**Wheel drive for a robotic mower**

**Who needs it**
- A brand that sells robotic mowers online. Each mower has two driven wheels, steered by their speeds.
- The same wheel drive is posted singly as a spare. The owner swaps it with hand tools, so it comes as one closed unit.
- Volume: 100,000 drives a year.

**What it must do**
- 2.5 N m continuously at 33 rpm, both ways; 6 N m for up to 2 s.
- 18 V DC, at most 18 W at the rated load.
- Carry 5 kg, and take 150 N shocks across the axle's outer end.
- At least 1,000 position counts per wheel turn.
- 2,000 running hours.

**Size and mass**
- Within 165 x 75 mm, and 130 mm along the axle, without the lead.
- At most 600 g.

**Where it works**
- The wheel side meets wet grass and splashing (IPX4). The chassis is dry behind its wall.
- Air up to 40 °C.

**What it fits**
- Chassis wall: an opening for a 56.6 mm collar. The wheel's axis lies 85 mm from the opening's centre. Two M4 screws stand 43.2 mm apart, 26.4 mm from that centre toward the wheel.
- Wheel hub: 10 mm bore, 11 mm deep, with flats 8 mm apart, held by an M5 screw. It seats 70.4 mm from the collar's dry end.
- Main board: a three-phase bridge limited to 2.4 A, which cuts off after 2 s at that limit and holds the average to the rated load; 5 V and three logic inputs. Plug with 2 x 4 ways at 4.2 mm pitch, on at least 150 mm of lead.

**Handling**
- A packed drive survives a 0.8 m drop.
- The lead stands a 30 N pull.

**Maker**
- A drive manufacturer with moulding, machining, gear cutting, presswork, winding and assembly, and suppliers of castings, forgings, powder-metal parts, extrusions, rubber, springs, electronics, heat treatment and coatings.

**Design reasoning**

**What the wheel asks for**

2.5 N m at 33 rpm is 8.6 W at the axle. The 18 W limit leaves about 9 W for every loss.

The worst side load is 150 N at the axle's end while the wheel is blocked, at up to 6.9 N m from a cold motor. The hub's position puts that end far outside the gears, so the axle needs a bearing well out toward the wheel.

**Why four spur stages**

Direct drive fails on mass. A motor small enough for the opening gives about 0.042 N m, a sixtieth of the need. Even a 60 mm rotor would need over 100 mm of stack.

A worm is compact, but at about 50% efficiency it takes 17 W before any motor loss. Spur gears at about 80% fit the power, and their centres can cover the 85 mm offset.

Two equal stages need wheels 76 mm across, wider than the whole drive may be. With three stages, the last wheel grows to 59 teeth at module 1, or 60.4 mm over its tips. Walls, seal and rim add 22 mm, so the case becomes 82 mm wide against 75.

Four stages of 12:33, 16:47, 15:44 and 14:44 give 74.5:1. Their centres of 13.5, 18.9, 23.6 and 29 mm add up to 85 mm. The motor stands on one face, in the dry, and the axle leaves the other.

**A motor that fits inside the collar**

The board's three-phase bridge calls for a brushless motor. Nine slots and six poles let each tooth carry one coil. The stack is 37.9 mm across and 17.5 mm long, with a 0.4 mm gap to a bonded neodymium ring. Each coil has 57 turns of 0.335 mm wire. With 52 turns of 0.355 mm, a hot motor would give only about 5.7 N m at the wheel at 2.4 A, short of the 6 N m peak.

The winding gives 0.0493 N m/A and has 3.45 ohm between phases. At 0.91 A, 0.042 N m reaches the pinion: 0.042 x 74.5 x 0.8 = 2.5 N m. At 2,480 rpm it needs 0.0493 x 260 + 3.45 x 0.91 = 16 V of the 18 V.

Warm magnets are weaker, so the rated load then takes about 1 A, at 0.0448 x 260 + 4.67 = 16.3 V. The input is 10.9 W of shaft power, 4.7 W in hot copper and 0.5 W in the iron: 16 W. The body is die-cast aluminium A380, since this heat must leave through it. Stator seat, front bearing seat and the cap's spigot are turned in one chucking, which helps to keep the gap even.

Three Hall latches give 18 counts per motor turn, or 1,340 per wheel turn.

**Teeth that grow with the torque**

The first mesh carries 0.042 / 0.0036 = 12 N at the rating, so an acetal wheel against a steel pinion is enough. Its root stress is estimated at 12 MPa, and 32 MPa when blocked at 6.9 N m. An acetal second wheel would see 60 N / (4 x 0.6 x 0.3) = 83 MPa when blocked, with 0.3 for the tooth's form, above acetal's strength of about 65 MPa. From there on the gears are sintered steel. The last mesh carries 6.9 / 0.022 = 314 N over 9.6 mm, about 109 MPa at the roots. The third, 4.4 mm wide, sees the most: 132 / (4.4 x 0.8 x 0.3) = 125 MPa, against about 400 MPa for common sintered steel.

Pressing forms a wheel and its pinion as one piece, which suits 100,000 a year. The clusters run on hardened pins in oil-filled bronze bushes.

**The long axle**

A 608 bearing sits in the cover and a 6801 near the wheel, 40 mm apart. The shock acts 39.5 mm outside the 6801, which takes 150 x 79.5 / 40 = 298 N. The blocked gear adds 80 N. The sum of 378 N compares with a static rating of about 900 N.

The 12 mm axle bends at 33 MPa beside that bearing (150 N x 37 mm). It is stainless steel 420, since its outer end lives in wet grass. At the hub's flats, taken as an 8 x 5 mm tube, shock and blocked torque make 146 MPa, against about 345 MPa yield even annealed.

A dropped parcel can land on the axle. A push inward goes through its step, a shim and the 608 to the cover's shoulder. A pull outward goes through its collar and the 6801 to the housing's shoulder. No press fit carries either.

**Two shells that shrink differently**

Both shells are PBT-GF30, injection moulded with straight pull. Nylon would take up water and shift the gear centres.

Round fits at every pin are the obvious way to locate the shells. But a 0.2% difference in shrinkage over the 42.5 mm between the first and third pins is 0.085 mm, and the pins have only 0.06 mm of play. So only the third pin, which bears the most load, has a round bore in the cover. The other two pins and the cover's two moulded dowels sit in slots that point at the third pin, with 0.5 mm of travel.

Moulded bearing seats scatter too. Twelve crush ribs in each take that up, with crests 0.2 mm under the bearing's diameter.

**Keeping grass and water out**

A lip seal runs behind a guard that clears the axle by 0.3 mm. A 1.5 mm cord seals the joint inside all case and chassis screws, and an O-ring surrounds every hole under the motor. The motor breathes through a felt disc on the dry side.

**Eight wires and one board**

The Hall board lies on the rear insulator, and its tracks join the coils in star. Three phase wires, two supply wires and three signals leave the cap through a rubber grommet. Its inner flange takes the lead's pull. About 177 mm of lead runs outside the cap, to the bought plug.

**Closing it without a press**

Stator and rotor are built first and closed in the body by the cap and two long screws. The motor is then screwed to the cover from inside. The housing receives seal, bearing, pins, clusters, axle, output gear and cord.

The cover sinks on 10 mm dowels, which enter 3 mm before any bearing, pin or tooth. The axle is rocked to mesh the pinion, whose teeth are bevelled at the end, as are the first wheel's. Nine screws close the case. In service the whole drive is swapped: wheel screw, two chassis screws, plug.

**Check against the brief**

- 2.5 N m at 33 rpm, both ways: met by calculation, cold and hot.
- 6 N m peak: not shown. 5.7 x 57 / 52 = 6.2 N m hot at 2.4 A, but the 80% efficiency is an estimate. It is to be measured; below 77% the coils need more turns. A cold motor gives 6.9 N m, which the teeth bear by calculation; the shells are to be tested at it.
- 18 V, 18 W: met by calculation, 16 W hot. At 75% efficiency it would still be 16.6 V x 1.06 A = 17.6 W.
- 5 kg and 150 N shocks: met by calculation for axle and bearings; the moulded shells are to be tested.
- 1,000 counts: met, 1,340.
- 2,000 hours: to be tested, the acetal wheel and the bushes above all.
- Size: met, 147 x 68 x 114.5 mm.
- Mass: met, about 500 g.
- IPX4: to be tested.
- Air at 40 °C: to be tested. The winding is estimated at 110 °C, with insulators good for 130 °C.
- Chassis and plug: met, at the given sizes. The cover's spine stands 9.9 mm above its chassis bosses; the buyer must still confirm room for it.
- Hub: to be tested. The sizes match, but flats and depth leave no play at their nominal size. The axle's flats and end must be cut back, by amounts to ask of the buyer, so that the screw clamps the wheel.
- 150 mm of lead: met, 177 mm.
- Drop and lead pull: to be tested.

The motor has no thermal sensor, because the eight wires leave none for it. If the board's cut-off fails, a blocked wheel burns the winding and could start a fire. So two of the three phases each run through a 145 °C thermal fuse on the Hall board, which lies on one of that phase's coils through an opening. Current always takes two phases, so it passes at least one fuse. Before release the fuses are to be tested with a blocked wheel, since the coils then gain over 4 K a second and a fuse lags behind them. They must also hold at the rated load in air of 40 °C. If the winding burns first, the board needs a second cut-off.

These weak spots remain:
- The first mesh has one centre in each shell. The first wheel is shifted further in to absorb the scatter, which thins its overlap; contact ratio may fall to about 1.05. With both position zones and all plays against it, 0.28 mm, it is 0.98, so the core pins must be set closer before release.
- Along their slots, the first two pins are held upright only by their seats in the housing.
- Play at the wheel is estimated at 2.4 degrees.
- There is no holding brake; the board brakes the motor electrically.

design.py (build123d, millimetres) builds the pieces and their assembly, and ends with product, the parts list, where each made piece names the folder of its shop programs. Its other words: bodies: what moves as one, the first standing still; joins: how the copies of a body hold; joints: a tree, each at 0 in the pose drawn; flexible: thin and springy; couples: gears, screws, belts and cables; cables: drawn only; order: each copy with the way it comes from, and how far; show: about six seconds of the product at work; stands: false if it is held, hung or bolted down; mounted: what a wall, door or bench holds; part_of: the larger machine; in_place: wound, tied or threaded where it sits; yearly: how many are made in a year; spec: the ratings, loads, sizes and flows of such a product; drives: what moves each axis; tools: tool points with their payload; tolerances: datums, sizes and fits that matter, by piece. Part 1 of 2:

FILE: design.py
"""Offset wheel drive of a robotic mower: an 18 V brushless motor, four spur stages (74:1) and the wheel axle.

Pieces are drawn in the case's frame: X from the motor to the axle, Z along the shafts toward the motor's cap,
Z = 0 at the joint of the two shells.
"""
from functools import cache
from math import acos, asin, atan2, cos, degrees, hypot, pi, radians, sin, sqrt, tan

from build123d import *


DRAFT = 1
LEAD_IN = 0.4

# Gear train: module, pinion teeth, wheel teeth, from the motor on
STAGES = [(0.6, 12, 33), (0.6, 16, 47), (0.8, 15, 44), (1, 14, 44)]
PRESSURE_ANGLE, SHIFT, THINNING = 20, 0.3, 0.1  # pinions are shifted out, wheels in; in modules
FIRST_WHEEL_SHIFT = 0.4  # further in, since that mesh has one centre in each shell
X0, X1, X2, X3, X4 = (sum(m * (p + w) / 2 for m, p, w in STAGES[:k]) for k in range(5))  # 0, 13.5, 32.4, 56, 85
MOTOR_PINION_Z = (-12.7, -5.2)
CLUSTER_1_Z = (-13, -5.7, -0.8)  # both from, wheel to, pinion to
CLUSTER_2_Z = (-12.7, -5.1, -1.1)  # pinion from, wheel from, wheel to
CLUSTER_3_Z = (-12.7, -8.3, 4.6)  # wheel from, wheel to, pinion to
OUTPUT_GEAR_Z = (-5, 5)
SMALL_BUSH, BUSH = (3, 5, 4), (4, 7, 4)  # ISO 2795, two in each cluster
BUSH_GRIP, BUSH_PLAY, THRUST_PLAY = 0.02, 0.05, 0.3  # their bores are sized after pressing, and leave 0.04 on an m6 pin
TOOTH_LEAD_IN = 0.7  # on the ends of the first stage's teeth, which meet as the case closes
OUTPUT_RECESS, OUTPUT_WEB, RECESS_DRAFT = (8.5, 17.5), 4, 5
PINS = [(X1, 3, 24), (X2, 4, 26), (X3, 4, 32)]  # place, diameter, length
PIN_FOOT_Z, PIN_WALL, PIN_FLOAT = -22, 2, 0.5  # along the cover's slots, only their seats in the housing hold the pins upright
PIN_GRIP, PIN_PLAY = 0.01, 0.06  # tight in the housing by that share of their diameter, sliding in the cover
PIN_SEAT_BAND = [-0.02, 0.05]  # the size that those seats are held to, under and over
CENTRE_ZONE = 0.2  # position of the bores that set the first mesh: the motor's pilot, the first pin's, and the third pin's in both shells
WASHER_M3, WASHER_M4 = (3.2, 7, 0.5), (4.3, 9, 0.8)  # ISO 7089

# Both shells
NOSE_R, TAIL_R, TAIL_X, RIM_WALL, RIB, WALL = 24, 33.5, 84.5, 1.2, 1.1, 2
LOBE_R, MID_LOBE_R = 26.7, 21.7
BOSS_D, BOSS_LINK, PILOT_D, CLEAR_D = 7.2, 4, 2.5, 3.4
FRONT_SCREWS = [(37.6, 21.9, 3), (92.7, 29.3, 4.7)]  # driven from the motor's side: x, y, seat
BACK_SCREWS = [(65.2, 25), (103.8, 24.1)]  # driven from the wheel's side
END_SCREW, HEAD_POCKET_D, CORNER_BOSS_D = (-24.8, 0), 7.3, 9.2
CASE_SCREW_L, CASE_SCREW_HEAD = (12, 18), (5.4, 2.4, 7, 0.7)  # head and collar, across and high
MOUNT_HOLE, MOUNT_D = (26.4, 21.6), 4.5
DOWEL, DOWEL_D = (47.6, 24.6), 3.8
DOWEL_L, DOWEL_PLAY = 10, 0.08  # they enter 3 mm before any bearing, pin or tooth
SHRINK_ROOM = 0.5  # the shells' one round fit is the third pin; the other pins and the dowels have so much travel in slots that point at it
TAIL_BEAD_R, TAIL_BEAD_OUT = 3, 0.5
TAIL_RIB_ANGLE = 29

# Cover, the motor-side shell
FLANGE, LOBE_H, LOBE_EDGE, FOOT_BLEND = 2.5, 7.7, 0.8, 0.8
RIM_H = (4, 6.8)  # over the motor's axis and at the tail
SMALL_LOBE_R, SMALL_LOBE_H, SMALL_LOBE_WALL = 17.6, 7, 1.1
PINION_ROOM_R, MOTOR_PILOT_PLAY, O_RING_BORE = 8.9, 0.06, 33
COLLAR_R, COLLAR_H, COLLAR_WALL = 28.3, 11.4, 1.6
SOCKET_R, SOCKET_H, SOCKET_WALL = 22.15, 14.8, 1.65
COLLAR_RIB_ANGLE, COLLAR_RIB_H = 107, 5
SPINE_X, SPINE_W, SPINE_H, SPINE_DRAFT = (50.2, 116.4), 11.6, 17.3, 2
SPINE_CROSS_X = (65.2, 109.3)
RING_R, RING_FOOT_R, LABEL_SEAT_R, RING_MOUTH_R, LABEL_Z = 13, 13.8, 11.5, 12, 14.5
BRACE_FROM, BRACE_TO = (23, 15.2), (53, 4.4)
LOW_RIB_Y, HUB_2_R, HUB_3_R, HUB_3_H = 5.2, 4.8, 3.8, 12.3
BACK_BOSS_H, MOUNT_BOSS_H, DOWEL_BOSS_D, DOWEL_BOSS_H, END_BOSS_H = 8.6, 7.4, 6, 3.5, 7.3
LABEL_D, LABEL_T = 22.6, 0.2

# Housing, the wheel-side shell
SEAM_GAP, SEAM_DEPTH = 1.2, 1.5
SKIRT_Z = (-4.5, -7)  # under the motor's axis and at the tail
HOUSING_FLANGE_Z, FLOOR_Z, TUB_WALL, TUB_EDGE = -3, -13.5, 2.3, 3
ROOM_R = (15.7, MID_LOBE_R - WALL, LOBE_R - WALL)
BACK_SEAT_Z, END_SEAT_Z, LINK_Z, MOUNT_BOSS_D = -10, -5, -7, 8.4
CORD_D, CORD_OUT, CORD_BEND, GROOVE_W, GROOVE_DEPTH = 1.5, 1.9, 3, 2, 1.15  # both ring seals are squeezed 23%
AXLE_BOSS = [(13.4, -15.5), (13, -35), (11, -35), (10.9, -40), (8, -40), (7.6, -58)]  # radius, z
GUSSETS, GUSSET_T, GUSSET_R, GUSSET_END_Z = 6, 2, (19.4, 13.4), -47
AXLE_GAP = 0.3

# Axle
BEARING_608, BEARING_6801, BEARING_624 = (8, 22, 7, 12.5), (12, 21, 5, 14.9), (4, 13, 5, 6.9)  # bore, outside, width, inner ring
INNER_BEARING_Z, OUTER_BEARING_Z, END_PLAY = 5.95, -33, 0.25
# Each bearing is tight on one ring only, and is pressed by that ring
SEAT_PLAY, SEAT_GRIP, JOURNAL_PLAY = 0.1, 0.2, 0.01  # a moulded seat grips the outer ring by its ribs, and the ground g6 journal slides
CRUSH_RIBS, CRUSH_RIB_D = 12, 1.6  # their crests yield, and so take up the moulding's scatter of 0.1 either way
JOURNAL_GRIP, METAL_SEAT_PLAY = 0.005, 0.01  # the motor's front one is tight on a k5 journal, and slides in its turned H7 seat
TRACK_RELIEF = 0.05  # the seal's track passes the wheel's bearing untouched
LIP_SEAL, LIP_SEAL_GRIP, SHIM = (12, 18, 5), 0.2, (8, 12, 0.5)
AXLE_D, AXLE_COLLAR_D, TRACK_LEAD_IN = 12, 14, (0.3, 0.8)  # the lead-in, across and along, opens the seal's lip at 20 degrees
HUB_D, HUB_Z, AXLE_END_Z = 10, -59, -70
HUB_PLAY, WHEEL_FLATS_AF = 0.03, 8  # the wheel's hub takes the flats over their whole length, and bears on the track's end
END_THREAD, END_PITCH, END_THREAD_L, END_DRILL_L, END_MOUTH_D = 5, 0.8, 10, 13, 6  # for the wheel's M5 screw, with washer and locking patch
GEAR_SEAT_D, FLATS_AF, FLATS_PLAY, CENTRE_D = 12, 8.4, 0.1, 2.5
CENTRE_DEPTH = CENTRE_D / 2 / tan(radians(30))

# Motor
MOTOR_Z, BODY_R, BODY_TOP_Z, BODY_FLOOR_Z, BODY_DRAFT = FLANGE, 22.15, 26, 4.5, 0.6
BODY_SEAM_ANGLE, BODY_SEAM_W = -30, 0.6
SPIGOT_R, SPIGOT_H, MOTOR_PILOT_D, MOTOR_PILOT_H, SHAFT_HOLE_D = 20.8, 2.8, 17, 2, 9.5
SKIRT_PLAY, SKIRT_BITE = 0.1, 0.06  # the cap's skirt is a cone that centres itself on the spigot's edge
MOTOR_PCD, MOTOR_SCREW_ANGLE, MOTOR_SCREW_L, MOTOR_BOSS_D, MOTOR_BOSS_Z = 25, 60, 6, 6, 6
LEDGE_R, FRONT_SEAT_Z, REAR_BEARING_Z = 17.9, 2, 36.5
SCREW_D, SCREW_PITCH, SCREW_CLEAR_D, SCREW_HEAD = 2.5, 0.45, 2.9, (4.7, 2)  # M2.5, in the motor's cap and in its face
TIE_R = 19.7
TIE_L, TIE_HOLE_D, TIE_SEAT_Z, TIE_POCKET_D = 35, 2.7, 39.2, 5.8
CAP_R, CAP_TOP_Z, CAP_FACE_R, CAP_BEVEL, CAP_DRAFT = 22.45, 41.4, 20.3, 1.1, 0.8
CAP_BOSS_R, CAP_BOSS_Z, CAP_BLEND, VENT_D = 9.2, 44, 0.7, 9
WIRE_ANGLE, NOTCH_W, NOTCH_TOP_Z, NOTCH_CORNER = 30, 7.6, 35, 1
PILLAR_D, PILLAR_X = 2.4, 2.5
GROMMET_BACK_R, GROMMET_LIP, GROMMET_GRIP = 18.7, 1.4, 0.15
FELT_D, FELT_T = 16, 0.5
WAVE_WASHER = (10, 12.8, 0.7)  # under the front bearing
FRONT_BEARING_Z = FRONT_SEAT_Z + WAVE_WASHER[2]
SLOTS, STATOR_R, STATOR_BORE_R, STATOR_Z, SHEET, SHEETS = 9, 18.97, 10, 9.5, 0.5, 35
TOOTH_W, TIP_U, YOKE_U, SLOT_MOUTH, SLOT_CORNER = 2, 10.7, 16.8, 1.8, 0.3
STATOR_SEAT_R, STACK = 19, SHEET * SHEETS
STACK_TOP_Z = STATOR_Z + STACK
LINER_WALL, LINER_PLAY, LINER_DRAFT, LINER_DEPTH = 0.85, 0.03, 0.6, STACK / 2  # the two insulators meet in the middle of the slots
LINER = LINER_PLAY + LINER_WALL + LINER_DEPTH * tan(radians(LINER_DRAFT))
END_PLATE, FORMER_R, FORMER_H, CHEEK_T = 0.8, (17.6, 18.2), 2.6, 0.9  # outer radius in front and at the rear
GATE_FLAT = 0.6  # sinks the front insulator's gate, so that its stub clears the motor's body
PEG_R, PEG_ANGLE, PEG_D, PEG_H, STAND_OFF_D, STAND_OFF_H = 16.9, -4, 1.2, 2.4, 1.8, 0.9
TURNS, WIRE_D, END_TURN, COIL_CORNER, NEEDLE_LANE = 57, 0.335, 3, 1.8, 1.2  # the winder's needle runs between neighbouring coils
TERMINALS = [(16.75, 1.6), (16.75, 4.1)]  # a coil's start and end, beside its tooth, so that the lead passes between two pairs
TERMINAL_D, TERMINAL_L, TERMINAL_DEPTH, TERMINAL_GRIP, WRAP_D, WRAP_H = 0.6, 4.5, 2, 0.006, 1.3, 0.8
SHAFT_D, SHAFT_END_D, PRESS = 5, 3, 0.024  # both seats are ground h6 from that size, and stay tight in the H7 bores of core and pinion
MAGNET_D, MAGNET_BORE, MAGNET_Z, GLUE_GAP = 19.2, 15.2, (9, 28.5), 0.05
BOARD_Z, BOARD_T, BOARD_R, BOARD_HOLE_D = STACK_TOP_Z + FORMER_H + STAND_OFF_H, 0.8, 18.5, 7
PAD_ROWS, PAD_PITCH, WIRE_HOLE_D, COIL_HOLE_D, PEG_HOLE_D = (5.8, 8.9), 2.3, 1, 0.9, 1.3  # both rows lie over the rotor, so that the wires' clipped ends clear the coils
FUSE_BODY, FUSE_LEADS, FUSE_PLAY = (2.5, 7), (0.5, 14), 0.3  # diameter and length, the leads from end to end
FUSED_COILS = (3, 5)  # of phases U and W, away from the wires

# Lead: straight runs and bends (length, degrees to the left) from the motor's axis to the plug
LEAD = [(42.5, 0), (47, 138), (4.1, 12), (27, 0), (35.5, -127), (31.5, 0), (11.7, 96)]
LEAD_Z, WIRE_PITCH, BUNDLE_R, PHASE_D, SIGNAL_D = 33, 1.7, 2, 1.6, 1.45
SLEEVE_D, TAG_L, TAG_T, TAG_FROM_END = 6.2, 10, 0.15, 7.5
WIRES = [("+5V", SIGNAL_D, "#d8324e"), ("HALL_A", SIGNAL_D, "#a678b8"), ("HALL_B", SIGNAL_D, "#6b4a3c"), ("U", PHASE_D, "#1668d0"),
         ("HALL_C", SIGNAL_D, "#eeeae0"), ("V", PHASE_D, "#e0c020"), ("GND", SIGNAL_D, "#151515"), ("W", PHASE_D, "#1c9a5c")]
PLUG_PITCH, PLUG_BODY, PLUG_L, SILO, CAVITY = 4.2, (10.6, 9.6, 18), 19.6, 3.7, 2.8  # Mini-Fit Jr. 5557, 2 x 4
CONTACT_X, PLUG_TILT, SEALANT_T = (3, 18.5), (-15, 7, 0), 1.5

AXIS_HEIGHT = FRONT_SCREWS[1][1] + CORNER_BOSS_D / 2
CASE = Location((0, 0, AXIS_HEIGHT), (90, 0, 0))
UP = (Align.CENTER, Align.CENTER, Align.MIN)


# ---------------------------------------------------------------- features
def lean(height, angle=DRAFT):
    return abs(height) * tan(radians(angle))


def polar(r, angle, x=0):
    return x + r * cos(radians(angle)), r * sin(radians(angle))


def turned_by(point, angle):
    return polar(hypot(*point), degrees(atan2(point[1], point[0])) + angle)


def both_sides(*points):
    return [(p[0], side * p[1]) for p in points for side in (1, -1)]


def rim_y(x):
    """Half the case's width at x, along its straight flanks and round its tail."""
    slope = asin((TAIL_R - NOSE_R) / TAIL_X)
    return NOSE_R / cos(slope) + x * tan(slope) if x < TAIL_X - TAIL_R * sin(slope) else sqrt(TAIL_R ** 2 - (x - TAIL_X) ** 2)


def rim_z(x, ends=RIM_H):
    """Where the cover's rim, or the housing's skirt, ends at x."""
    return ends[0] + (ends[1] - ends[0]) * x / (TAIL_X + TAIL_R)


def rim_plane(ends):
    return Plane(origin=(0, 0, ends[0]), z_dir=(ends[0] - rim_z(1, ends), 0, 1))


def post(places, d, z0, z1, draft=DRAFT, mode=Mode.ADD):
    """Round bosses or holes, d across at z0 and narrowing toward z1."""
    radii = (d / 2, d / 2 - lean(z1 - z0, draft))[:: 1 if z1 > z0 else -1]
    with Locations(*[(x, y, min(z0, z1)) for x, y in places]):
        if draft:
            Cone(*radii, abs(z1 - z0), align=UP, mode=mode)
        else:
            Cylinder(d / 2, abs(z1 - z0), align=UP, mode=mode)


def hole(places, d, z0, z1, draft=0, lead_in=0):
    """Holes from their mouth at z0 to z1."""
    post(places, d, z0, z1, draft, Mode.SUBTRACT)
    if lead_in:
        post(places, d + 2 * lead_in, z0, z0 + 1.5 * lead_in * (1 if z1 > z0 else -1), 45, Mode.SUBTRACT)


def drafted(sketch, z0, z1, draft=DRAFT, mode=Mode.ADD):
    """Extrudes a sketch from z0 to z1, narrowing on the way."""
    for face in sketch.faces():
        face = face.moved(Pos(0, 0, z0))
        extrude(face if face.normal_at().Z * (z1 - z0) > 0 else -face, amount=abs(z1 - z0), taper=draft, mode=mode)


def locating_slots(places, width, z0, z1):
    """Slots from their mouth at z0 to z1, with a lead-in. They point at the third pin, so unlike shrinkage only slides each pin along its slot."""
    for across, end, draft in ((width, z1, 0), (width + 2 * LEAD_IN, z0 + 1.5 * LEAD_IN * (1 if z1 > z0 else -1), 45)):
        with BuildSketch(mode=Mode.PRIVATE) as slots:
            for x, y in places:
                with Locations((x, y)):
                    SlotCenterToCenter(SHRINK_ROOM, across, rotation=degrees(atan2(y, x - X3)))
        drafted(slots.sketch, z0, end, draft, Mode.SUBTRACT)


def revolved(points, x=0, mode=Mode.ADD):
    """Revolves an outline of (radius, z) or (radius, z, fillet) about the upright axis at x."""
    with BuildSketch(Plane(origin=(x, 0, 0), x_dir=(1, 0, 0), z_dir=(0, -1, 0))) as section:
        with BuildLine():
            Polyline(*[p[:2] for p in points], close=True)
        make_face()
        for r, z, radius in (p for p in points if len(p) == 3):
            fillet(section.vertices().sort_by_distance((r, z, 0))[0], radius)
    revolve(section.sketch, Axis((x, 0, 0), (0, 0, 1)), mode=mode)


def rib(a, b, foot, top_a, top_b=None, t=RIB):
    """A drafted rib from a to b that stands on z = foot; t thick at its highest edge."""
    top_b = top_a if top_b is None else top_b
    peak = max(top_a, top_b, key=lambda z: abs(z - foot))
    along = Vector(b[0] - a[0], b[1] - a[1])
    root = t / 2 + lean(peak - foot)
    with BuildPart(mode=Mode.PRIVATE) as web:
        with BuildSketch(Plane(origin=(*a[:2], 0), x_dir=(-along.Y, along.X, 0), z_dir=along)):
            Polygon((-root, foot), (root, foot), (t / 2, peak), (-t / 2, peak), align=None)
        extrude(amount=along.length, dir=along.normalized())
        if top_a != top_b:
            slope = Plane(origin=(*a[:2], top_a), z_dir=along.normalized() * (top_a - top_b) + Vector(0, 0, along.length))
            split(bisect_by=slope, keep=Keep.BOTTOM if peak > foot else Keep.TOP)
    add(web.part)


def crush_ribs(bearing, x, shoulder, way):
    """Ribs round a moulded bearing seat, from its shoulder up (way 1) or down (-1), with a lead-in at their ends."""
    _, outside, width, _ = bearing
    places = [polar((outside - SEAT_GRIP + CRUSH_RIB_D) / 2, 360 / CRUSH_RIBS * (k + 0.5), x) for k in range(CRUSH_RIBS)]
    post(places, CRUSH_RIB_D, shoulder, shoulder + way * (width - 1), draft=0)
    post(places, CRUSH_RIB_D, shoulder + way * (width - 1), shoulder + way * (width - LEAD_IN), draft=20)


def case_outline(inset=0):
    angle = 90 + degrees(asin((TAIL_R - NOSE_R) / TAIL_X))
    nose, tail = NOSE_R - inset, TAIL_R - inset
    with BuildSketch(mode=Mode.PRIVATE) as outline:
        with BuildLine():
            ThreePointArc(polar(nose, angle), (-nose, 0), polar(nose, -angle))
            Line(polar(nose, -angle), polar(tail, -angle, TAIL_X))
            ThreePointArc(polar(tail, -angle, TAIL_X), (TAIL_X + tail, 0), polar(tail, angle, TAIL_X))
            Line(polar(tail, angle, TAIL_X), polar(nose, angle))
        make_face()
    return outline.sketch


def room_outline(out=0):
    """The gear room's outline, or a line that runs so far outside it."""
    with BuildSketch(mode=Mode.PRIVATE) as outline:
        with Locations((X2 / 2, 0)):
            SlotCenterToCenter(X2, 2 * (ROOM_R[0] + out))
        for x, r in zip((X3, X4), ROOM_R[1:]):
            with Locations((x, 0)):
                Circle(r + out)
        fillet(outline.vertices().filter_by(lambda v: X2 + 1 < v.X < X4 and abs(v.Y) > 1), CORD_BEND + CORD_OUT - out)
    return outline.sketch


def slot_outline(x0, x1, width):
    with BuildSketch(mode=Mode.PRIVATE) as outline:
        with Locations(((x0 + x1) / 2, 0)):
            SlotOverall(x1 - x0, width)
    return outline.sketch


def profile_shift(stage, wheel):
    return -(SHIFT if stage else FIRST_WHEEL_SHIFT) if wheel else SHIFT


def teeth(stage, wheel):
    """Involute teeth. A pinion has a tooth on +X, a wheel a gap on -X."""
    module, count = STAGES[stage][0], STAGES[stage][2 if wheel else 1]
    shift, alpha = profile_shift(stage, wheel), radians(PRESSURE_ANGLE)
    pitch = module * count / 2
    base, tip, root = pitch * cos(alpha), pitch + module * (1 + shift), pitch - module * (1.25 - shift)
    foot, involute = root + module / 4, lambda a: tan(a) - a
    half = lambda r: degrees((pi / 2 + 2 * shift * tan(alpha) - THINNING) / count + involute(alpha) - involute(acos(min(base / r, 1))))
    radii = [foot + (tip - foot) * k / 5 for k in range(6)]
    step = 360 / count
    with BuildSketch(mode=Mode.PRIVATE) as outline:
        with BuildLine():
            with BuildLine(mode=Mode.PRIVATE) as tooth:
                Spline(*[polar(r, -half(r)) for r in radii])
                ThreePointArc(polar(tip, -half(tip)), (tip, 0), polar(tip, half(tip)))
                Spline(*[polar(r, half(r)) for r in reversed(radii)])
                ThreePointArc(polar(foot, half(foot)), polar(root, step / 2), polar(foot, step - half(foot)))
            add([edge.rotate(Axis.Z, step * k + (180 + step / 2) * wheel) for k in range(count) for edge in tooth.edges()])
        make_face()
    return outline.sketch


def toothed(stage, wheel, z0, z1, mode=Mode.ADD):
    extrude(teeth(stage, wheel).moved(Pos(0, 0, z0)), amount=z1 - z0, dir=(0, 0, 1), mode=mode)


def tooth_lead_in(stage, wheel, end, way):
    """Bevels the teeth on the end face at z = end, which looks up (way 1) or down (-1)."""
    module, count = STAGES[stage][0], STAGES[stage][2 if wheel else 1]
    tip, size = module * (count / 2 + 1 + profile_shift(stage, wheel)), TOOTH_LEAD_IN
    revolved([(tip - size, end), (tip + size, end), (tip + size, end - 2 * size * way)], mode=Mode.SUBTRACT)


def recess(radii, z0, z1):
    """A ring-shaped pocket between a wheel's hub and rim, from its face at z0."""
    (hub, rim), side = radii, lean(z1 - z0, RECESS_DRAFT)
    revolved([(hub, z0), (rim, z0), (rim - side, z1, 0.5), (hub + side, z1, 0.5)], mode=Mode.SUBTRACT)


def ring(bore, outside, height):
    with BuildPart() as part:
        Cylinder(outside / 2, height, align=UP)
        Hole(bore / 2)
    return part.part


# ---------------------------------------------------------------- case
MOTOR_SCREWS = [polar(MOTOR_PCD / 2, MOTOR_SCREW_ANGLE + 120 * k) for k in range(3)]
TAIL_BEAD = (TAIL_X + TAIL_R + TAIL_BEAD_OUT - TAIL_BEAD_R, 0)
COVER_SHOULDER_Z = INNER_BEARING_Z + BEARING_608[2]


def rim_ribs():
    """Ribs that tie the lobes to the rim: from inside the lobe's wall to the middle of the rim's."""
    ribs = [((x, r - 0.6), (x, rim_y(x) - RIM_WALL / 2)) for x, r in ((X3, MID_LOBE_R), (X4, LOBE_R))]
    ribs.append((polar(LOBE_R - 0.6, TAIL_RIB_ANGLE, X4), polar(TAIL_R - RIM_WALL / 2, TAIL_RIB_ANGLE, TAIL_X)))
    return [pair for a, b in ribs for pair in zip(both_sides(a), both_sides(b))]


def toward_axle(place, distance):
    """The point that lies so far from a place toward the axle."""
    return polar(hypot(place[0] - X4, place[1]) - distance, degrees(atan2(place[1], place[0] - X4)), X4)


@cache
def make_cover():
    with BuildPart() as cover:
        # Flange and rim, which rises toward the tail
        drafted(case_outline(), 0, LOBE_H)
        post([TAIL_BEAD], 2 * TAIL_BEAD_R, 0, LOBE_H)
        post(both_sides(FRONT_SCREWS[1]), CORNER_BOSS_D, 0, LOBE_H)
        drafted(case_outline(RIM_WALL), LOBE_H, FLANGE, mode=Mode.SUBTRACT)
        split(bisect_by=rim_plane(RIM_H), keep=Keep.BOTTOM)

        # Lobes over the gears; the smallest is an open ring
        post([(X2, 0)], 2 * SMALL_LOBE_R, FLANGE, SMALL_LOBE_H)
        for x, r in ((X3, MID_LOBE_R), (X4, LOBE_R)):
            toe = r + 2 * FOOT_BLEND
            revolved([(0, 0), (toe, 0), (toe, FLANGE), (r + lean(LOBE_H - FLANGE), FLANGE, FOOT_BLEND), (r, LOBE_H, LOBE_EDGE), (0, LOBE_H)], x)
        hole([(X2, 0)], 2 * (SMALL_LOBE_R - SMALL_LOBE_WALL), LOBE_H, FLANGE, DRAFT)
        post([(X3, 0)], 2 * (PINION_ROOM_R + WALL), FLANGE, LOBE_H)
        post([(X2, 0)], 2 * HUB_2_R, FLANGE, SMALL_LOBE_H)

        # Ribs
        for a, b in rim_ribs():
            rib(a, b, FLANGE, LOBE_H - LOBE_EDGE, rim_z(b[0]) - 0.2)
        for side in (1, -1):
            knee = (X2, side * (SMALL_LOBE_R - SMALL_LOBE_WALL / 2))
            rib((X2, side * (HUB_2_R - 1)), knee, FLANGE, SMALL_LOBE_H - 0.3)
            rib(knee, (X2, side * (rim_y(X2) - RIM_WALL / 2)), FLANGE, SMALL_LOBE_H - 0.3, rim_z(X2) - 0.2)
            rib((SOCKET_R, side * LOW_RIB_Y), (X3 - PINION_ROOM_R + 1, side * LOW_RIB_Y), FLANGE, SMALL_LOBE_H)

        # Spine, with its pockets, and the braces to the collar
        spread = lean(SPINE_H - FLANGE, SPINE_DRAFT)
        drafted(slot_outline(SPINE_X[0] - spread, SPINE_X[1] + spread, SPINE_W + 2 * spread), FLANGE, SPINE_H, SPINE_DRAFT)
        foot = SPINE_W / 2 + lean(SPINE_H - LOBE_H, SPINE_DRAFT)
        with BuildSketch(Plane.YZ.offset(SPINE_X[0] + SPINE_W / 2)):  # the blend at its foot, as far as the lobes reach
            with Locations((0, LOBE_H)):
                Rectangle(2 * (foot + FOOT_BLEND) - 0.2, 2 * FOOT_BLEND)
            with Locations(*[(side * (foot + FOOT_BLEND - 0.1), LOBE_H + FOOT_BLEND) for side in (1, -1)]):
                Circle(FOOT_BLEND, mode=Mode.SUBTRACT)
        extrude(amount=X4 + sqrt((LOBE_R - 1) ** 2 - (foot + FOOT_BLEND) ** 2) - SPINE_X[0] - SPINE_W / 2)
        for a, b in [*zip(both_sides(BRACE_FROM), both_sides(BRACE_TO)), ((COLLAR_R - 1, 0), (SPINE_X[0] + RIB / 2, 0))]:
            rib(a, b, FLANGE, COLLAR_H - 0.4, SPINE_H - 0.2)
        with BuildPart(mode=Mode.SUBTRACT):
            drafted(slot_outline(SPINE_X[0] + RIB, SPINE_X[1] - RIB, SPINE_W - 2 * RIB), SPINE_H, FLANGE)
            for x, r in ((X3, MID_LOBE_R), (X4, LOBE_R - 0.3)):
                post([(x, 0)], 2 * r, FLANGE, LOBE_H, mode=Mode.SUBTRACT)
        rib((SPINE_X[0] + RIB / 2, 0), (SPINE_X[1] - RIB / 2, 0), FLANGE, SPINE_H)
        for x in SPINE_CROSS_X:
            rib(*both_sides((x, (SPINE_W - RIB) / 2)), LOBE_H, SPINE_H)
        post([(X3, 0)], 2 * HUB_3_R, LOBE_H, HUB_3_H)

        # Ring boss over the axle's bearing, with the label's seat
        toe = RING_FOOT_R + 2 * FOOT_BLEND
        revolved([(0, FLANGE), (toe, FLANGE), (toe, LOBE_H), (RING_FOOT_R, LOBE_H, FOOT_BLEND), (RING_R, SPINE_H), (0, SPINE_H)], X4)
        revolved([(0, LABEL_Z), (LABEL_SEAT_R, LABEL_Z), (RING_MOUTH_R, SPINE_H), (0, SPINE_H)], X4, Mode.SUBTRACT)

        # Collar for the chassis, and the motor's socket
        post([(0, 0)], 2 * COLLAR_R, 0, COLLAR_H)
        hole([(0, 0)], 2 * (COLLAR_R - COLLAR_WALL + lean(SPINE_H - FLANGE)), SPINE_H, FLANGE, DRAFT)
        post([(0, 0)], 2 * (SOCKET_R + SOCKET_WALL), FLANGE, SOCKET_H)
        post([END_SCREW], BOSS_D - 1, FLANGE, END_BOSS_H)
        for angle in (COLLAR_RIB_ANGLE, -COLLAR_RIB_ANGLE):
            rib(polar(SOCKET_R + 1, angle), polar(COLLAR_R - 1, angle), FLANGE, COLLAR_RIB_H)
        hole([(0, 0)], 2 * (SOCKET_R + lean(SOCKET_H - FLANGE)), SOCKET_H, FLANGE, DRAFT, LEAD_IN)

        # Screw bosses
        for x, y, seat in FRONT_SCREWS:
            post(both_sides((x, y)), HEAD_POCKET_D + 0.3, FLANGE, seat)
            hole(both_sides((x, y)), HEAD_POCKET_D, LOBE_H, seat, DRAFT)
        post(both_sides(*BACK_SCREWS), BOSS_D, 0, BACK_BOSS_H)
        post(both_sides(MOUNT_HOLE), BOSS_D, FLANGE, MOUNT_BOSS_H)
        post(both_sides(DOWEL), DOWEL_BOSS_D, FLANGE, DOWEL_BOSS_H)
        post(both_sides(DOWEL), DOWEL_D - DOWEL_PLAY, 0, 1 - DOWEL_L, draft=0.6)  # the dowels under those two
        post(both_sides(DOWEL), DOWEL_D - DOWEL_PLAY - 2 * lean(DOWEL_L - 1, 0.6), 1 - DOWEL_L, -DOWEL_L, draft=30)
        for place in both_sides(BACK_SCREWS[1]):
            rib(place, toward_axle(place, BOSS_D / 2 + 1), FLANGE, LOBE_H - LOBE_EDGE, t=BOSS_LINK)
        for a, b in zip(both_sides(MOUNT_HOLE), both_sides((MOUNT_HOLE[0], rim_y(MOUNT_HOLE[0]) - RIM_WALL / 2))):
            rib(a, b, FLANGE, rim_z(a[0]) - 0.3, t=BOSS_LINK)

        # Gear room, bearing seat, two pins' slots and the third's bore
        ceiling = LOBE_H - WALL
        with BuildPart(mode=Mode.SUBTRACT):
            post([(X3, 0)], 2 * ROOM_R[1], 0, ceiling)
            hole([(X2, 0)], 2 * (SMALL_LOBE_R - SMALL_LOBE_WALL + WALL), ceiling, 0, DRAFT)
            post([(X3, 0)], 2 * PINION_ROOM_R, 0, ceiling)
            post([(X4, 0)], 2 * ROOM_R[2], 0, ceiling)
        hole([(X4, 0)], BEARING_608[1] + SEAT_PLAY, ceiling, COVER_SHOULDER_Z, lead_in=LEAD_IN)
        crush_ribs(BEARING_608, X4, COVER_SHOULDER_Z, -1)
        hole([(X4, 0)], BEARING_608[1] - 4, COVER_SHOULDER_Z, COVER_SHOULDER_Z + 0.3)
        for x, d, length in PINS[:2]:
            locating_slots([(x, 0)], d + PIN_PLAY, 0, PIN_FOOT_Z + length + PIN_FLOAT)
        x, d, length = PINS[2]
        hole([(x, 0)], d + PIN_PLAY, ceiling, PIN_FOOT_Z + length + PIN_FLOAT, lead_in=LEAD_IN)

        # The motor's pilot and screws, and an O-ring's groove round every hole under the motor
        hole([(0, 0)], MOTOR_PILOT_D + MOTOR_PILOT_PLAY, FLANGE, 0, lead_in=LEAD_IN)
        hole(MOTOR_SCREWS, SCREW_CLEAR_D, 0, FLANGE)
        with BuildSketch(Plane.XY.offset(FLANGE)):
            Circle((O_RING_BORE + CORD_D + GROOVE_W) / 2)
            Circle((O_RING_BORE + CORD_D - GROOVE_W) / 2, mode=Mode.SUBTRACT)
        extrude(amount=-GROOVE_DEPTH, mode=Mode.SUBTRACT)

        # Holes
        hole(both_sides(*FRONT_SCREWS), CLEAR_D, 0, LOBE_H)
        hole(both_sides(*BACK_SCREWS), PILOT_D, 0, BACK_BOSS_H)
        hole(both_sides(*BACK_SCREWS), CLEAR_D, BACK_BOSS_H, BACK_BOSS_H - 1.5)
        hole([END_SCREW], PILOT_D, 0, END_BOSS_H)
        hole(both_sides(MOUNT_HOLE), MOUNT_D, 0, MOUNT_BOSS_H)
        hole(both_sides(DOWEL), DOWEL_D, DOWEL_BOSS_H, DOWEL_BOSS_H - WALL, DRAFT)  # blind over the dowels
    return cover.part


@cache
def make_housing():
    bottom = FLOOR_Z - WALL
    with BuildPart() as housing:
        # Flange and skirt, which deepens toward the tail; the land inside the seam's gap meets the cover
        drafted(case_outline(), -SEAM_GAP, BACK_SEAT_Z)
        drafted(case_outline(SEAM_DEPTH), -SEAM_GAP, 0)
        post([TAIL_BEAD], 2 * TAIL_BEAD_R, 0, BACK_SEAT_Z)
        post(both_sides(FRONT_SCREWS[1]), CORNER_BOSS_D, 0, BACK_SEAT_Z)
        drafted(case_outline(RIM_WALL), BACK_SEAT_Z, HOUSING_FLANGE_Z, mode=Mode.SUBTRACT)
        split(bisect_by=rim_plane(SKIRT_Z), keep=Keep.TOP)

        # Tub round the gears, ribbed to the skirt
        with BuildPart() as tub:
            drafted(room_outline(TUB_WALL), -SEAM_GAP, bottom)
            fillet(tub.faces().sort_by(Axis.Z)[0].edges(), TUB_EDGE)
        flanks = [pair for x in (X0, X1, X2) for pair in zip(both_sides((x, ROOM_R[0] + 1)), both_sides((x, rim_y(x) - RIM_WALL / 2)))]
        for a, b in rim_ribs() + flanks:
            rib(a, b, HOUSING_FLANGE_Z, BACK_SEAT_Z, rim_z(b[0], SKIRT_Z) + 0.2, t=1.2)

        # Screw bosses; those for the chassis' screws end level with the tub, so that heads and washers clear it
        post(both_sides(*BACK_SCREWS, *FRONT_SCREWS), BOSS_D, 0, BACK_SEAT_Z)
        post(both_sides(MOUNT_HOLE), MOUNT_BOSS_D, 0, bottom)
        post([END_SCREW], BOSS_D, 0, END_SEAT_Z)
        for place in both_sides(FRONT_SCREWS[1], BACK_SCREWS[1]):
            rib(place, toward_axle(place, BOSS_D / 2 + 1), HOUSING_FLANGE_Z, LINK_Z, t=BOSS_LINK)
        for (x, y), end in ((MOUNT_HOLE, bottom), (FRONT_SCREWS[0][:2], LINK_Z)):
            for a, b in zip(both_sides((x, ROOM_R[0] - 1)), both_sides((x, y))):
                rib(a, b, HOUSING_FLANGE_Z, end, t=BOSS_LINK)
        for a, b in zip(both_sides(MOUNT_HOLE), both_sides((MOUNT_HOLE[0], rim_y(MOUNT_HOLE[0]) - RIM_WALL / 2))):
            rib(a, b, HOUSING_FLANGE_Z, rim_z(a[0], SKIRT_Z) + 0.3, t=BOSS_LINK)

        # Axle boss with its gussets
        revolved([(0, bottom), *AXLE_BOSS, (0, AXLE_BOSS[-1][1])], X4)
        root = GUSSET_T / 2 + lean(GUSSET_END_Z - bottom, 0.6)
        with BuildPart(mode=Mode.PRIVATE) as gusset:
            with BuildSketch(Plane.YZ):
                Polygon((-root, bottom), (-GUSSET_T / 2, GUSSET_END_Z), (GUSSET_T / 2, GUSSET_END_Z), (root, bottom), align=None)
            extrude(amount=GUSSET_R[0], dir=(1, 0, 0))
            split(bisect_by=Plane(origin=(GUSSET_R[0], 0, bottom), z_dir=(bottom - GUSSET_END_Z, 0, GUSSET_R[1] - GUSSET_R[0])), keep=Keep.BOTTOM)
        with Locations((X4, 0)), PolarLocations(0, GUSSETS, 90):
            add(gusset.part)
        for x, d, _ in PINS:
            post([(x, 0)], d + 2 * PIN_WALL, bottom, PIN_FOOT_Z - WALL)
        rib((X1, 0), (X4 - AXLE_BOSS[0][0] + 1, 0), bottom, PIN_FOOT_Z - 1, t=1.4)

        # Gear room and the seal's groove
        with BuildPart(mode=Mode.SUBTRACT) as room:
            drafted(room_outline(), 0, FLOOR_Z)
            fillet(room.faces().sort_by(Axis.Z)[0].edges(), TUB_EDGE - WALL)
        with BuildSketch():
            add(room_outline(CORD_OUT + GROOVE_W / 2))
            add(room_outline(CORD_OUT - GROOVE_W / 2), mode=Mode.SUBTRACT)
        extrude(amount=GROOVE_DEPTH, dir=(0, 0, -1), mode=Mode.SUBTRACT)
        for x, d, _ in PINS:
            hole([(x, 0)], d * (1 - PIN_GRIP), FLOOR_Z, PIN_FOOT_Z, lead_in=0.3)

        # Bore of the axle boss: bearing seat, seal seat and grass guard
        seat, seal, guard = (BEARING_6801[1] + SEAT_PLAY) / 2, LIP_SEAL[1] / 2, AXLE_D / 2 + AXLE_GAP
        mouth, floor, end = OUTER_BEARING_Z + BEARING_6801[2], OUTER_BEARING_Z - LIP_SEAL[2] - 0.5, AXLE_BOSS[-1][1]
        revolved([(0, FLOOR_Z), (seat + 0.6, FLOOR_Z), (seat + 0.3, mouth + 0.5), (seat, mouth), (seat, OUTER_BEARING_Z),
                  (seal + 0.3, OUTER_BEARING_Z), (seal, OUTER_BEARING_Z - 0.5), (seal, floor),
                  (guard + lean(end - floor, 0.6), floor), (guard, end), (0, end)], X4, Mode.SUBTRACT)
        crush_ribs(BEARING_6801, X4, OUTER_BEARING_Z, 1)

        # Holes
        hole(both_sides(*FRONT_SCREWS), PILOT_D + lean(BACK_SEAT_Z, 0.6), 0, BACK_SEAT_Z, 0.6)
        for places, d, seat_z in ((both_sides(*BACK_SCREWS), CLEAR_D, BACK_SEAT_Z), ([END_SCREW], CLEAR_D, END_SEAT_Z), (both_sides(MOUNT_HOLE), MOUNT_D, bottom)):
            hole(places, d, 0, -SEAM_GAP)
            hole(places, d + 2 * lean(seat_z + SEAM_GAP, 0.6), seat_z, -SEAM_GAP, 0.6)
        locating_slots(both_sides(DOWEL), DOWEL_D, 0, HOUSING_FLANGE_Z)
    return housing.part


def make_case_seal():
    path = room_outline(CORD_OUT).face().outer_wire()
    with BuildPart() as seal:
        with BuildSketch(Plane(origin=path @ 0, x_dir=(0, 0, 1), z_dir=path % 0)):
            Circle(CORD_D / 2)
        sweep(path=path)
    return seal.part


def make_motor_seal():
    with BuildPart() as o_ring:
        Torus((O_RING_BORE + CORD_D) / 2, CORD_D / 2)
    return o_ring.part


def make_label():
    with BuildPart() as label:
        Cylinder(LABEL_D / 2, LABEL_T, align=UP)
    return label.part


# ---------------------------------------------------------------- gears and axle
def make_motor_pinion():
    with BuildPart() as pinion:
        toothed(0, False, *MOTOR_PINION_Z)
        tooth_lead_in(0, False, MOTOR_PINION_Z[0], -1)
        hole([(0, 0)], SHAFT_END_D, *MOTOR_PINION_Z[::-1], lead_in=0.3)
    return pinion.part


def make_first_pinion(stock=0):
    """With stock, as sintered, before its bore is ground; so also the other two clusters."""
    low, _, high = CLUSTER_1_Z
    with BuildPart() as pinion:
        toothed(1, False, low, high)
        hole([(0, 0)], SMALL_BUSH[1] - 2 * stock, low, high)
    return pinion.part


def make_first_wheel():
    """Moulded over the first pinion, whose teeth key it."""
    low, high, _ = CLUSTER_1_Z
    with BuildPart() as wheel:
        toothed(0, True, low, high)
        tooth_lead_in(0, True, high, 1)
        toothed(1, False, low, high, Mode.SUBTRACT)
    return wheel.part


def make_second_cluster(stock=0):
    low, step, high = CLUSTER_2_Z
    with BuildPart() as cluster:
        toothed(2, False, low, step)
        toothed(1, True, step, high)
        hole([(0, 0)], BUSH[1] - 2 * stock, low, high)
    return cluster.part


def make_third_cluster(stock=0):
    low, step, high = CLUSTER_3_Z
    with BuildPart() as cluster:
        toothed(2, True, low, step)
        toothed(3, False, step, high)
        hole([(0, 0)], BUSH[1] - 2 * stock, low, high)
    return cluster.part


def gear_bore():
    with BuildSketch(mode=Mode.PRIVATE) as bore:
        Circle((GEAR_SEAT_D + FLATS_PLAY) / 2)
        Rectangle(FLATS_AF + FLATS_PLAY, 2 * GEAR_SEAT_D, mode=Mode.INTERSECT)
    return bore.sketch


def make_output_gear():
    low, high = OUTPUT_GEAR_Z
    with BuildPart() as gear:
        toothed(3, True, low, high)
        recess(OUTPUT_RECESS, low, high - OUTPUT_WEB)
        extrude(gear_bore(), amount=high - low, both=True, mode=Mode.SUBTRACT)
    return gear.part


AXLE_TOP_Z, AXLE_STEP_Z = COVER_SHOULDER_Z - END_PLAY - 0.2, INNER_BEARING_Z - END_PLAY - SHIM[2]
AXLE_COLLAR_Z = (OUTER_BEARING_Z + BEARING_6801[2], OUTPUT_GEAR_Z[0])
AXLE_ROUNDS = [(AXLE_D - TRACK_RELIEF, HUB_Z, OUTER_BEARING_Z), (BEARING_6801[0] - JOURNAL_PLAY, OUTER_BEARING_Z, AXLE_COLLAR_Z[0]),
               (BEARING_608[0] - JOURNAL_PLAY, AXLE_STEP_Z, AXLE_TOP_Z)]  # seal track, bearing seat, journal


def make_axle():
    hub, gear, collar = (HUB_D - HUB_PLAY) / 2, GEAR_SEAT_D / 2, AXLE_COLLAR_D / 2
    track, seat, journal = (d / 2 for d, _, _ in AXLE_ROUNDS)
    thread, core, mouth = END_THREAD / 2, (END_THREAD - END_PITCH) / 2, END_MOUTH_D / 2
    tapped_end = [(0, END_DRILL_L + lean(core, 20)), (core, END_DRILL_L), (core, END_THREAD_L), (thread, END_THREAD_L), (thread, lean(mouth - thread, 60)), (mouth, 0)]
    with BuildPart() as axle:
        revolved([*[(r, AXLE_END_Z + depth) for r, depth in tapped_end], (hub - LEAD_IN, AXLE_END_Z), (hub, AXLE_END_Z + LEAD_IN), (hub, HUB_Z),
                  (track - TRACK_LEAD_IN[0], HUB_Z), (track, HUB_Z + TRACK_LEAD_IN[1]), (track, OUTER_BEARING_Z), (seat, OUTER_BEARING_Z),
                  (seat, AXLE_COLLAR_Z[0]), (collar, AXLE_COLLAR_Z[0]), (collar, AXLE_COLLAR_Z[1]),
                  (gear, AXLE_COLLAR_Z[1]), (gear, AXLE_STEP_Z - 0.3), (gear - 0.3, AXLE_STEP_Z), (journal, AXLE_STEP_Z),
                  (journal, AXLE_TOP_Z - LEAD_IN), (journal - LEAD_IN, AXLE_TOP_Z), (CENTRE_D / 2, AXLE_TOP_Z), (0, AXLE_TOP_Z - CENTRE_DEPTH)])
        for across, z0, z1 in ((FLATS_AF, AXLE_COLLAR_Z[1], AXLE_STEP_Z), (WHEEL_FLATS_AF, AXLE_END_Z, HUB_Z)):
            with Locations(*[(side * (across + AXLE_D) / 2, 0, z0) for side in (1, -1)]):
                Box(AXLE_D, AXLE_D, z1 - z0, align=UP, mode=Mode.SUBTRACT)
    return axle.part


def make_lip_seal():  # without its case and garter spring
    bore, outside, width = LIP_SEAL[0] / 2, (LIP_SEAL[1] + LIP_SEAL_GRIP) / 2, LIP_SEAL[2]
    with BuildPart() as seal:
        revolved([(outside, 0), (outside, width), (bore + 0.6, width), (bore - 0.2, 1.6), (bore - 0.2, 1.2), (bore + 0.5, 0.6), (bore + 1.1, 0.6),
                  (bore + 1.3, width - 1.2), (outside - 1, width - 1.2), (outside - 1, 0)])
    return seal.part


# ---------------------------------------------------------------- motor
TIES = both_sides((0, TIE_R))
BODY_RIM_Z = BODY_TOP_Z + SPIGOT_H


def body_flank(z):
    return BODY_R + (z - BODY_TOP_Z) * tan(radians(BODY_DRAFT))

def make_motor_body(stock=0):
    """With stock, the die casting before it is turned, drilled and tapped."""
    top, face, seat = BODY_RIM_Z + stock, MOTOR_Z - stock, (BEARING_624[1] + METAL_SEAT_PLAY) / 2
    pilot, nose, hub_top = MOTOR_PILOT_D / 2, MOTOR_Z - MOTOR_PILOT_H, FRONT_BEARING_Z + BEARING_624[2]
    with BuildPart() as body:
        if stock:
            outside = [(pilot + stock, nose), (pilot + stock + 0.1, face), (body_flank(face), face), (body_flank(top), top)]
            bore = [(STATOR_SEAT_R - stock, top), (STATOR_SEAT_R - stock - lean(top - STATOR_Z, 1.5), STATOR_Z + stock), (LEDGE_R, STATOR_Z + stock)]
            hub = [(seat - stock, hub_top), (seat - stock - 0.25, FRONT_SEAT_Z + stock), (SHAFT_HOLE_D / 2 + 0.05, FRONT_SEAT_Z + stock)]
        else:
            outside = [(pilot - LEAD_IN, nose), (pilot, nose + LEAD_IN), (pilot, face), (body_flank(face), face), (BODY_R, BODY_TOP_Z),
                       (SPIGOT_R, BODY_TOP_Z), (SPIGOT_R, top - LEAD_IN), (SPIGOT_R - LEAD_IN, top)]
            bore = [(STATOR_SEAT_R + LEAD_IN, top), (STATOR_SEAT_R, top - LEAD_IN), (STATOR_SEAT_R, STATOR_Z), (LEDGE_R, STATOR_Z)]
            hub = [(seat + LEAD_IN, hub_top), (seat, hub_top - LEAD_IN), (seat, FRONT_SEAT_Z), (SHAFT_HOLE_D / 2 + 0.04, FRONT_SEAT_Z)]
        floor = [(LEDGE_R - 0.3, BODY_FLOOR_Z, 1), (pilot + 0.6, BODY_FLOOR_Z, 0.8), (pilot + 0.4, hub_top)]
        revolved([(SHAFT_HOLE_D / 2, nose), *outside, *bore, *floor, *hub])  # inside
        post(MOTOR_SCREWS, MOTOR_BOSS_D, BODY_FLOOR_Z, MOTOR_BOSS_Z, draft=3)
        for x, y in TIES:  # grooves for the cap's screws, inside the closed wall
            with BuildSketch(mode=Mode.PRIVATE) as groove:
                SlotCenterPoint((x, y * 0.9), (x, y), TIE_HOLE_D)
            drafted(groove.sketch, STATOR_Z, top, -BODY_DRAFT, Mode.SUBTRACT)
        hole([polar(BODY_R, BODY_SEAM_ANGLE)], BODY_SEAM_W + 2 * lean(BODY_TOP_Z - face, BODY_DRAFT), face, BODY_TOP_Z, BODY_DRAFT)  # seam down the side
        if not stock:
            hole(MOTOR_SCREWS, SCREW_D, MOTOR_Z, MOTOR_BOSS_Z)
            hole(TIES, SCREW_D, MOTOR_Z, STATOR_Z)
    return body.part


def cap_envelope():
    """The cap's outer shape as one solid."""
    shoulder = CAP_TOP_Z - CAP_BEVEL
    with BuildPart(mode=Mode.PRIVATE) as envelope:
        revolved([(0, BODY_TOP_Z), (CAP_R, BODY_TOP_Z), (CAP_R - lean(shoulder - BODY_TOP_Z, CAP_DRAFT), shoulder, CAP_BLEND), (CAP_FACE_R, CAP_TOP_Z),
                  (CAP_BOSS_R + 0.1, CAP_TOP_Z, CAP_BLEND), (CAP_BOSS_R, CAP_BOSS_Z, CAP_BLEND), (0, CAP_BOSS_Z)])
    return envelope.part


def notch_outline(foot_z):
    """The wires' way out of the cap, from foot_z up, as seen along the wires."""
    foot = NOTCH_W / 2 + lean(NOTCH_TOP_Z - foot_z, 3)
    with BuildSketch(mode=Mode.PRIVATE) as notch:
        Polygon((-foot, foot_z), (foot, foot_z), (NOTCH_W / 2, NOTCH_TOP_Z), (-NOTCH_W / 2, NOTCH_TOP_Z), align=None)
        fillet(notch.vertices().group_by(Axis.Y)[-1], NOTCH_CORNER)
    return notch.sketch


NOTCH_PLANE = Plane(origin=(0, 0, 0), x_dir=(*polar(1, WIRE_ANGLE + 90), 0), z_dir=(*polar(1, WIRE_ANGLE), 0))


def make_motor_cap():
    ceiling, seat, skirt = CAP_TOP_Z - WALL, (BEARING_624[1] + SEAT_PLAY) / 2, SPIGOT_R - SKIRT_BITE
    seat_end = REAR_BEARING_Z + BEARING_624[2]
    with BuildPart() as cap:
        add(cap_envelope())
        with BuildPart(mode=Mode.SUBTRACT):  # inside
            revolved([(0, BODY_TOP_Z), (SPIGOT_R + SKIRT_PLAY, BODY_TOP_Z), (skirt, BODY_RIM_Z), (skirt - 0.15, ceiling, 0.8), (seat + 2.1, ceiling),
                      (seat + 2, REAR_BEARING_Z), (seat + LEAD_IN, REAR_BEARING_Z), (seat, REAR_BEARING_Z + LEAD_IN), (seat, seat_end),
                      (VENT_D / 2, seat_end), (VENT_D / 2, CAP_BOSS_Z), (0, CAP_BOSS_Z)])
            hole(TIES, TIE_POCKET_D + 3, ceiling, TIE_SEAT_Z - WALL, 3)
        crush_ribs(BEARING_624, X0, seat_end, -1)
        post(both_sides((PILLAR_X, TIE_R), (-PILLAR_X, TIE_R)), PILLAR_D, TIE_SEAT_Z, BODY_RIM_Z)  # carry the screws' pull to the body's rim
        for x, y in TIES:  # pockets for the screws' heads, open to the rim
            with BuildSketch(mode=Mode.PRIVATE) as pocket:
                with Locations((x, y * 1.1)):
                    SlotCenterToCenter(TIE_R / 5, TIE_POCKET_D + 0.3, rotation=90)
            drafted(pocket.sketch, CAP_TOP_Z, TIE_SEAT_Z, 4, Mode.SUBTRACT)
        hole(TIES, TIE_HOLE_D + 2 * lean(TIE_SEAT_Z - BODY_TOP_Z, 0.6), BODY_TOP_Z, TIE_SEAT_Z, 0.6)
        with BuildSketch(NOTCH_PLANE.offset(GROMMET_BACK_R)):
            add(notch_outline(BODY_TOP_Z))
        extrude(amount=5, dir=NOTCH_PLANE.z_dir, mode=Mode.SUBTRACT)
    return cap.part


def make_grommet():
    """Fills the cap's notch flush and grips each wire; its flange takes the lead's pull from inside. Z runs along the wires."""
    height = NOTCH_TOP_Z + GROMMET_LIP - BODY_RIM_Z
    with BuildPart() as grommet:
        with BuildSketch(Plane.XY.offset(GROMMET_BACK_R)):
            with Locations((0, BODY_RIM_Z + height / 2)):
                Rectangle(NOTCH_W + 2 * GROMMET_LIP, height)
        extrude(amount=5)
        Cylinder(SPIGOT_R - 0.15, 2 * CAP_TOP_Z, rotation=(90, 0, 0), mode=Mode.INTERSECT)
        with BuildSketch(Plane.XY.offset(GROMMET_BACK_R)):
            add(notch_outline(BODY_RIM_Z))
        extrude(amount=5, dir=(0, 0, 1))
        Cylinder(CAP_R - 0.15, 2 * CAP_TOP_Z, rotation=(90, 0, 0), mode=Mode.INTERSECT)
        for k, (_, d, _) in enumerate(WIRES):
            column, upper = wire_lane(k)
            hole([(column * WIRE_PITCH, LEAD_Z + WIRE_PITCH * (upper - 0.5))], d - GROMMET_GRIP, GROMMET_BACK_R, CAP_R)
    return grommet.part


def make_vent_felt():
    with BuildPart() as felt:
        Cylinder(FELT_D / 2, FELT_T, align=UP)
    return felt.part


def slot_points(inset=0, mouth=SLOT_MOUTH):
    """One stator slot, between the teeth at 0 and 40 degrees, from its mouth round to its mouth."""
    half = 180 / SLOTS
    edge = lambda u: u * tan(radians(half)) - mouth / 2 / cos(radians(half))
    inner, tip, flank, back = STATOR_BORE_R - 1.5, TIP_U + inset, TOOTH_W / 2 + inset, YOKE_U - inset
    side = [(inner, edge(inner)), (tip, edge(tip)), (tip, flank), (back, flank)]
    return [*side, (back, back * tan(radians(half))), *[turned_by((u, -v), 2 * half) for u, v in reversed(side)]]


def make_lamination():
    with BuildPart() as sheet:
        with BuildSketch(mode=Mode.PRIVATE) as slot:
            Polygon(*slot_points(), align=None)
            fillet(slot.vertices().filter_by(lambda v: hypot(v.X, v.Y) > STATOR_BORE_R), SLOT_CORNER)
        with BuildSketch():
            Circle(STATOR_R)
            Circle(STATOR_BORE_R, mode=Mode.SUBTRACT)
            with PolarLocations(0, SLOTS):
                add(slot.sketch, mode=Mode.SUBTRACT)
            with Locations(*TIES):  # the cap's screws pass here, and set the stack's angle
                Circle(SCREW_CLEAR_D / 2, mode=Mode.SUBTRACT)
        extrude(amount=SHEET)
    return sheet.part


PEGS = [polar(PEG_R, PEG_ANGLE + 120 * k) for k in range(3)]
COIL_PADS = [[turned_by(terminal, 360 / SLOTS * k) for terminal in TERMINALS] for k in range(SLOTS)]


ROOM_POINTS = slot_points(LINER_PLAY + LINER_WALL, SLOT_MOUTH + 2 * lean(LINER_DEPTH, LINER_DRAFT))


def winding_rooms():
    """What the liners leave of the slots, from the stack's end at z = 0 to its middle."""
    with BuildPart(mode=Mode.PRIVATE) as room:
        for z, points in ((0, ROOM_POINTS), (-LINER_DEPTH, slot_points(LINER))):
            with BuildSketch(Plane.XY.offset(z)):
                Polygon(*points, align=None)
        loft(ruled=True)
    return [room.solid().rotate(Axis.Z, 360 / SLOTS * k) for k in range(SLOTS)]


def make_insulator(rear=False):
    """Lies on the stack's end at z = 0 and lines its half of every slot. The rear one carries the terminals and the board."""
    with BuildPart() as former:
        with BuildSketch():
            Circle(FORMER_R[rear])
            Circle(STATOR_BORE_R + 0.15, mode=Mode.SUBTRACT)
        extrude(amount=END_PLATE)
        with BuildSketch():
            Circle(FORMER_R[rear])
            RegularPolygon(YOKE_U - LINER_PLAY - LINER_WALL, SLOTS, major_radius=False, rotation=180 / SLOTS, mode=Mode.SUBTRACT)
            with PolarLocations(TIP_U + LINER_PLAY + LINER_WALL - CHEEK_T / 2, SLOTS):
                Rectangle(CHEEK_T, 2 * slot_points()[1][1])
        extrude(amount=FORMER_H)
        with BuildSketch(mode=Mode.PRIVATE) as liners:
            with PolarLocations(0, SLOTS):
                Polygon(*slot_points(LINER_PLAY)[1:-1], align=None)
        drafted(liners.sketch, 0, -LINER_DEPTH, LINER_DRAFT)
        add(winding_rooms(), mode=Mode.SUBTRACT)
        with BuildSketch():
            with PolarLocations(0, SLOTS):
                Polygon(*ROOM_POINTS, align=None)
        extrude(amount=FORMER_H, mode=Mode.SUBTRACT)
        if rear:
            seat = FORMER_H + STAND_OFF_H
            post(PEGS, STAND_OFF_D, FORMER_H, seat)
            post(PEGS, PEG_D, seat, seat + PEG_H - 0.6, draft=0)
            post(PEGS, PEG_D, seat + PEG_H - 0.6, seat + PEG_H, draft=25)
            hole(sum(COIL_PADS, []), TERMINAL_D - TERMINAL_GRIP, FORMER_H, FORMER_H - TERMINAL_DEPTH)
        else:
            split(bisect_by=Plane.YZ.offset(FORMER_R[0] - GATE_FLAT), keep=Keep.BOTTOM)
    return former.part


def make_coil():
    """Needle-wound round the tooth on +X; the winder wraps its start and its end round their terminals."""
    middle, inner, outer, wall_top = STATOR_Z + STACK / 2, TIP_U + LINER, YOKE_U - LINER, STACK_TOP_Z + FORMER_H
    with BuildPart() as coil:
        for u in (inner, outer):
            with BuildSketch(Plane.YZ.offset(u)):
                with Locations((0, middle)):
                    RectangleRounded(2 * u * tan(pi / SLOTS) - NEEDLE_LANE / cos(pi / SLOTS), STACK + 2 * END_TURN, COIL_CORNER)
        loft(ruled=True)
        with Locations((inner, 0, middle)):
            Box(2 * outer, TOOTH_W + 2 * LINER, STACK + 2 * END_PLATE, mode=Mode.SUBTRACT)
        with BuildSketch(Plane.XY.offset(wall_top)):
            for u, v in TERMINALS:
                SlotCenterPoint((u - 1, v * 0.8), (u, v), WIRE_D)
        extrude(amount=WIRE_D)
        post(TERMINALS, WRAP_D, wall_top, wall_top + WRAP_H, draft=0)
        hole(TERMINALS, TERMINAL_D, wall_top, wall_top + WRAP_H)
    return coil.part


def wire_lane(k):
    """Where wire k lies in the notch: its column from the middle, and whether it is in the upper row."""
    return (1.5 - k, True) if k < 4 else (k - 5.5, False)


WIRE_PADS = [turned_by((PAD_ROWS[not wire_lane(k)[1]], wire_lane(k)[0] * PAD_PITCH), WIRE_ANGLE) for k in range(len(WIRES))]
FUSE_PLACES = [Rot(0, 0, 360 / SLOTS * k) * Pos((TIP_U + YOKE_U) / 2, 0, 0) for k in FUSED_COILS]
COIL_TOP_Z = STACK_TOP_Z + END_TURN


def make_hall_board():
    with BuildPart() as board:
        Cylinder(BOARD_R, BOARD_T, align=UP)
        for places, d in (([(0, 0)], BOARD_HOLE_D), (PEGS, PEG_HOLE_D), (WIRE_PADS, WIRE_HOLE_D), (sum(COIL_PADS, []), COIL_HOLE_D), (TIES, SCREW_CLEAR_D)):
            hole(places, d, 0, BOARD_T)
        with BuildSketch():  # openings through which the thermal fuses touch their coils
            with Locations(*FUSE_PLACES):
                RectangleRounded(FUSE_BODY[0] + 2 * FUSE_PLAY, FUSE_BODY[1] + 2 * FUSE_PLAY, 2 * FUSE_PLAY)
        extrude(amount=BOARD_T, mode=Mode.SUBTRACT)
    return board.part


def make_thermal_fuse():
    """Lies across its coil, whose top is at z = 0. The leads are formed up onto the board, and drawn straight."""
    d, length = FUSE_BODY
    lead_d, span = FUSE_LEADS
    with BuildPart() as fuse:
        with Locations((0, 0, d / 2)):
            Cylinder(d / 2, length, rotation=(90, 0, 0))
        with Locations((0, 0, BOARD_Z + BOARD_T - COIL_TOP_Z + lead_d / 2)):
            Cylinder(lead_d / 2, span, rotation=(90, 0, 0))
    return fuse.part


SHAFT_STEPS = [(SHAFT_END_D + PRESS, *MOTOR_PINION_Z), (BEARING_624[0] + JOURNAL_GRIP, MOTOR_PINION_Z[1], FRONT_BEARING_Z + BEARING_624[2]),
               (SHAFT_D + PRESS, FRONT_BEARING_Z + BEARING_624[2], REAR_BEARING_Z), (BEARING_624[0] - JOURNAL_PLAY, REAR_BEARING_Z, REAR_BEARING_Z + BEARING_624[2])]


def make_rotor_shaft():
    with BuildPart() as shaft:
        for d, z0, z1 in SHAFT_STEPS:
            post([(0, 0)], d, z0, z1, draft=0)
        ends = shaft.edges().filter_by(GeomType.CIRCLE).sort_by(Axis.Z)
        chamfer([ends[0], ends[-1]], 0.3)
    return shaft.part
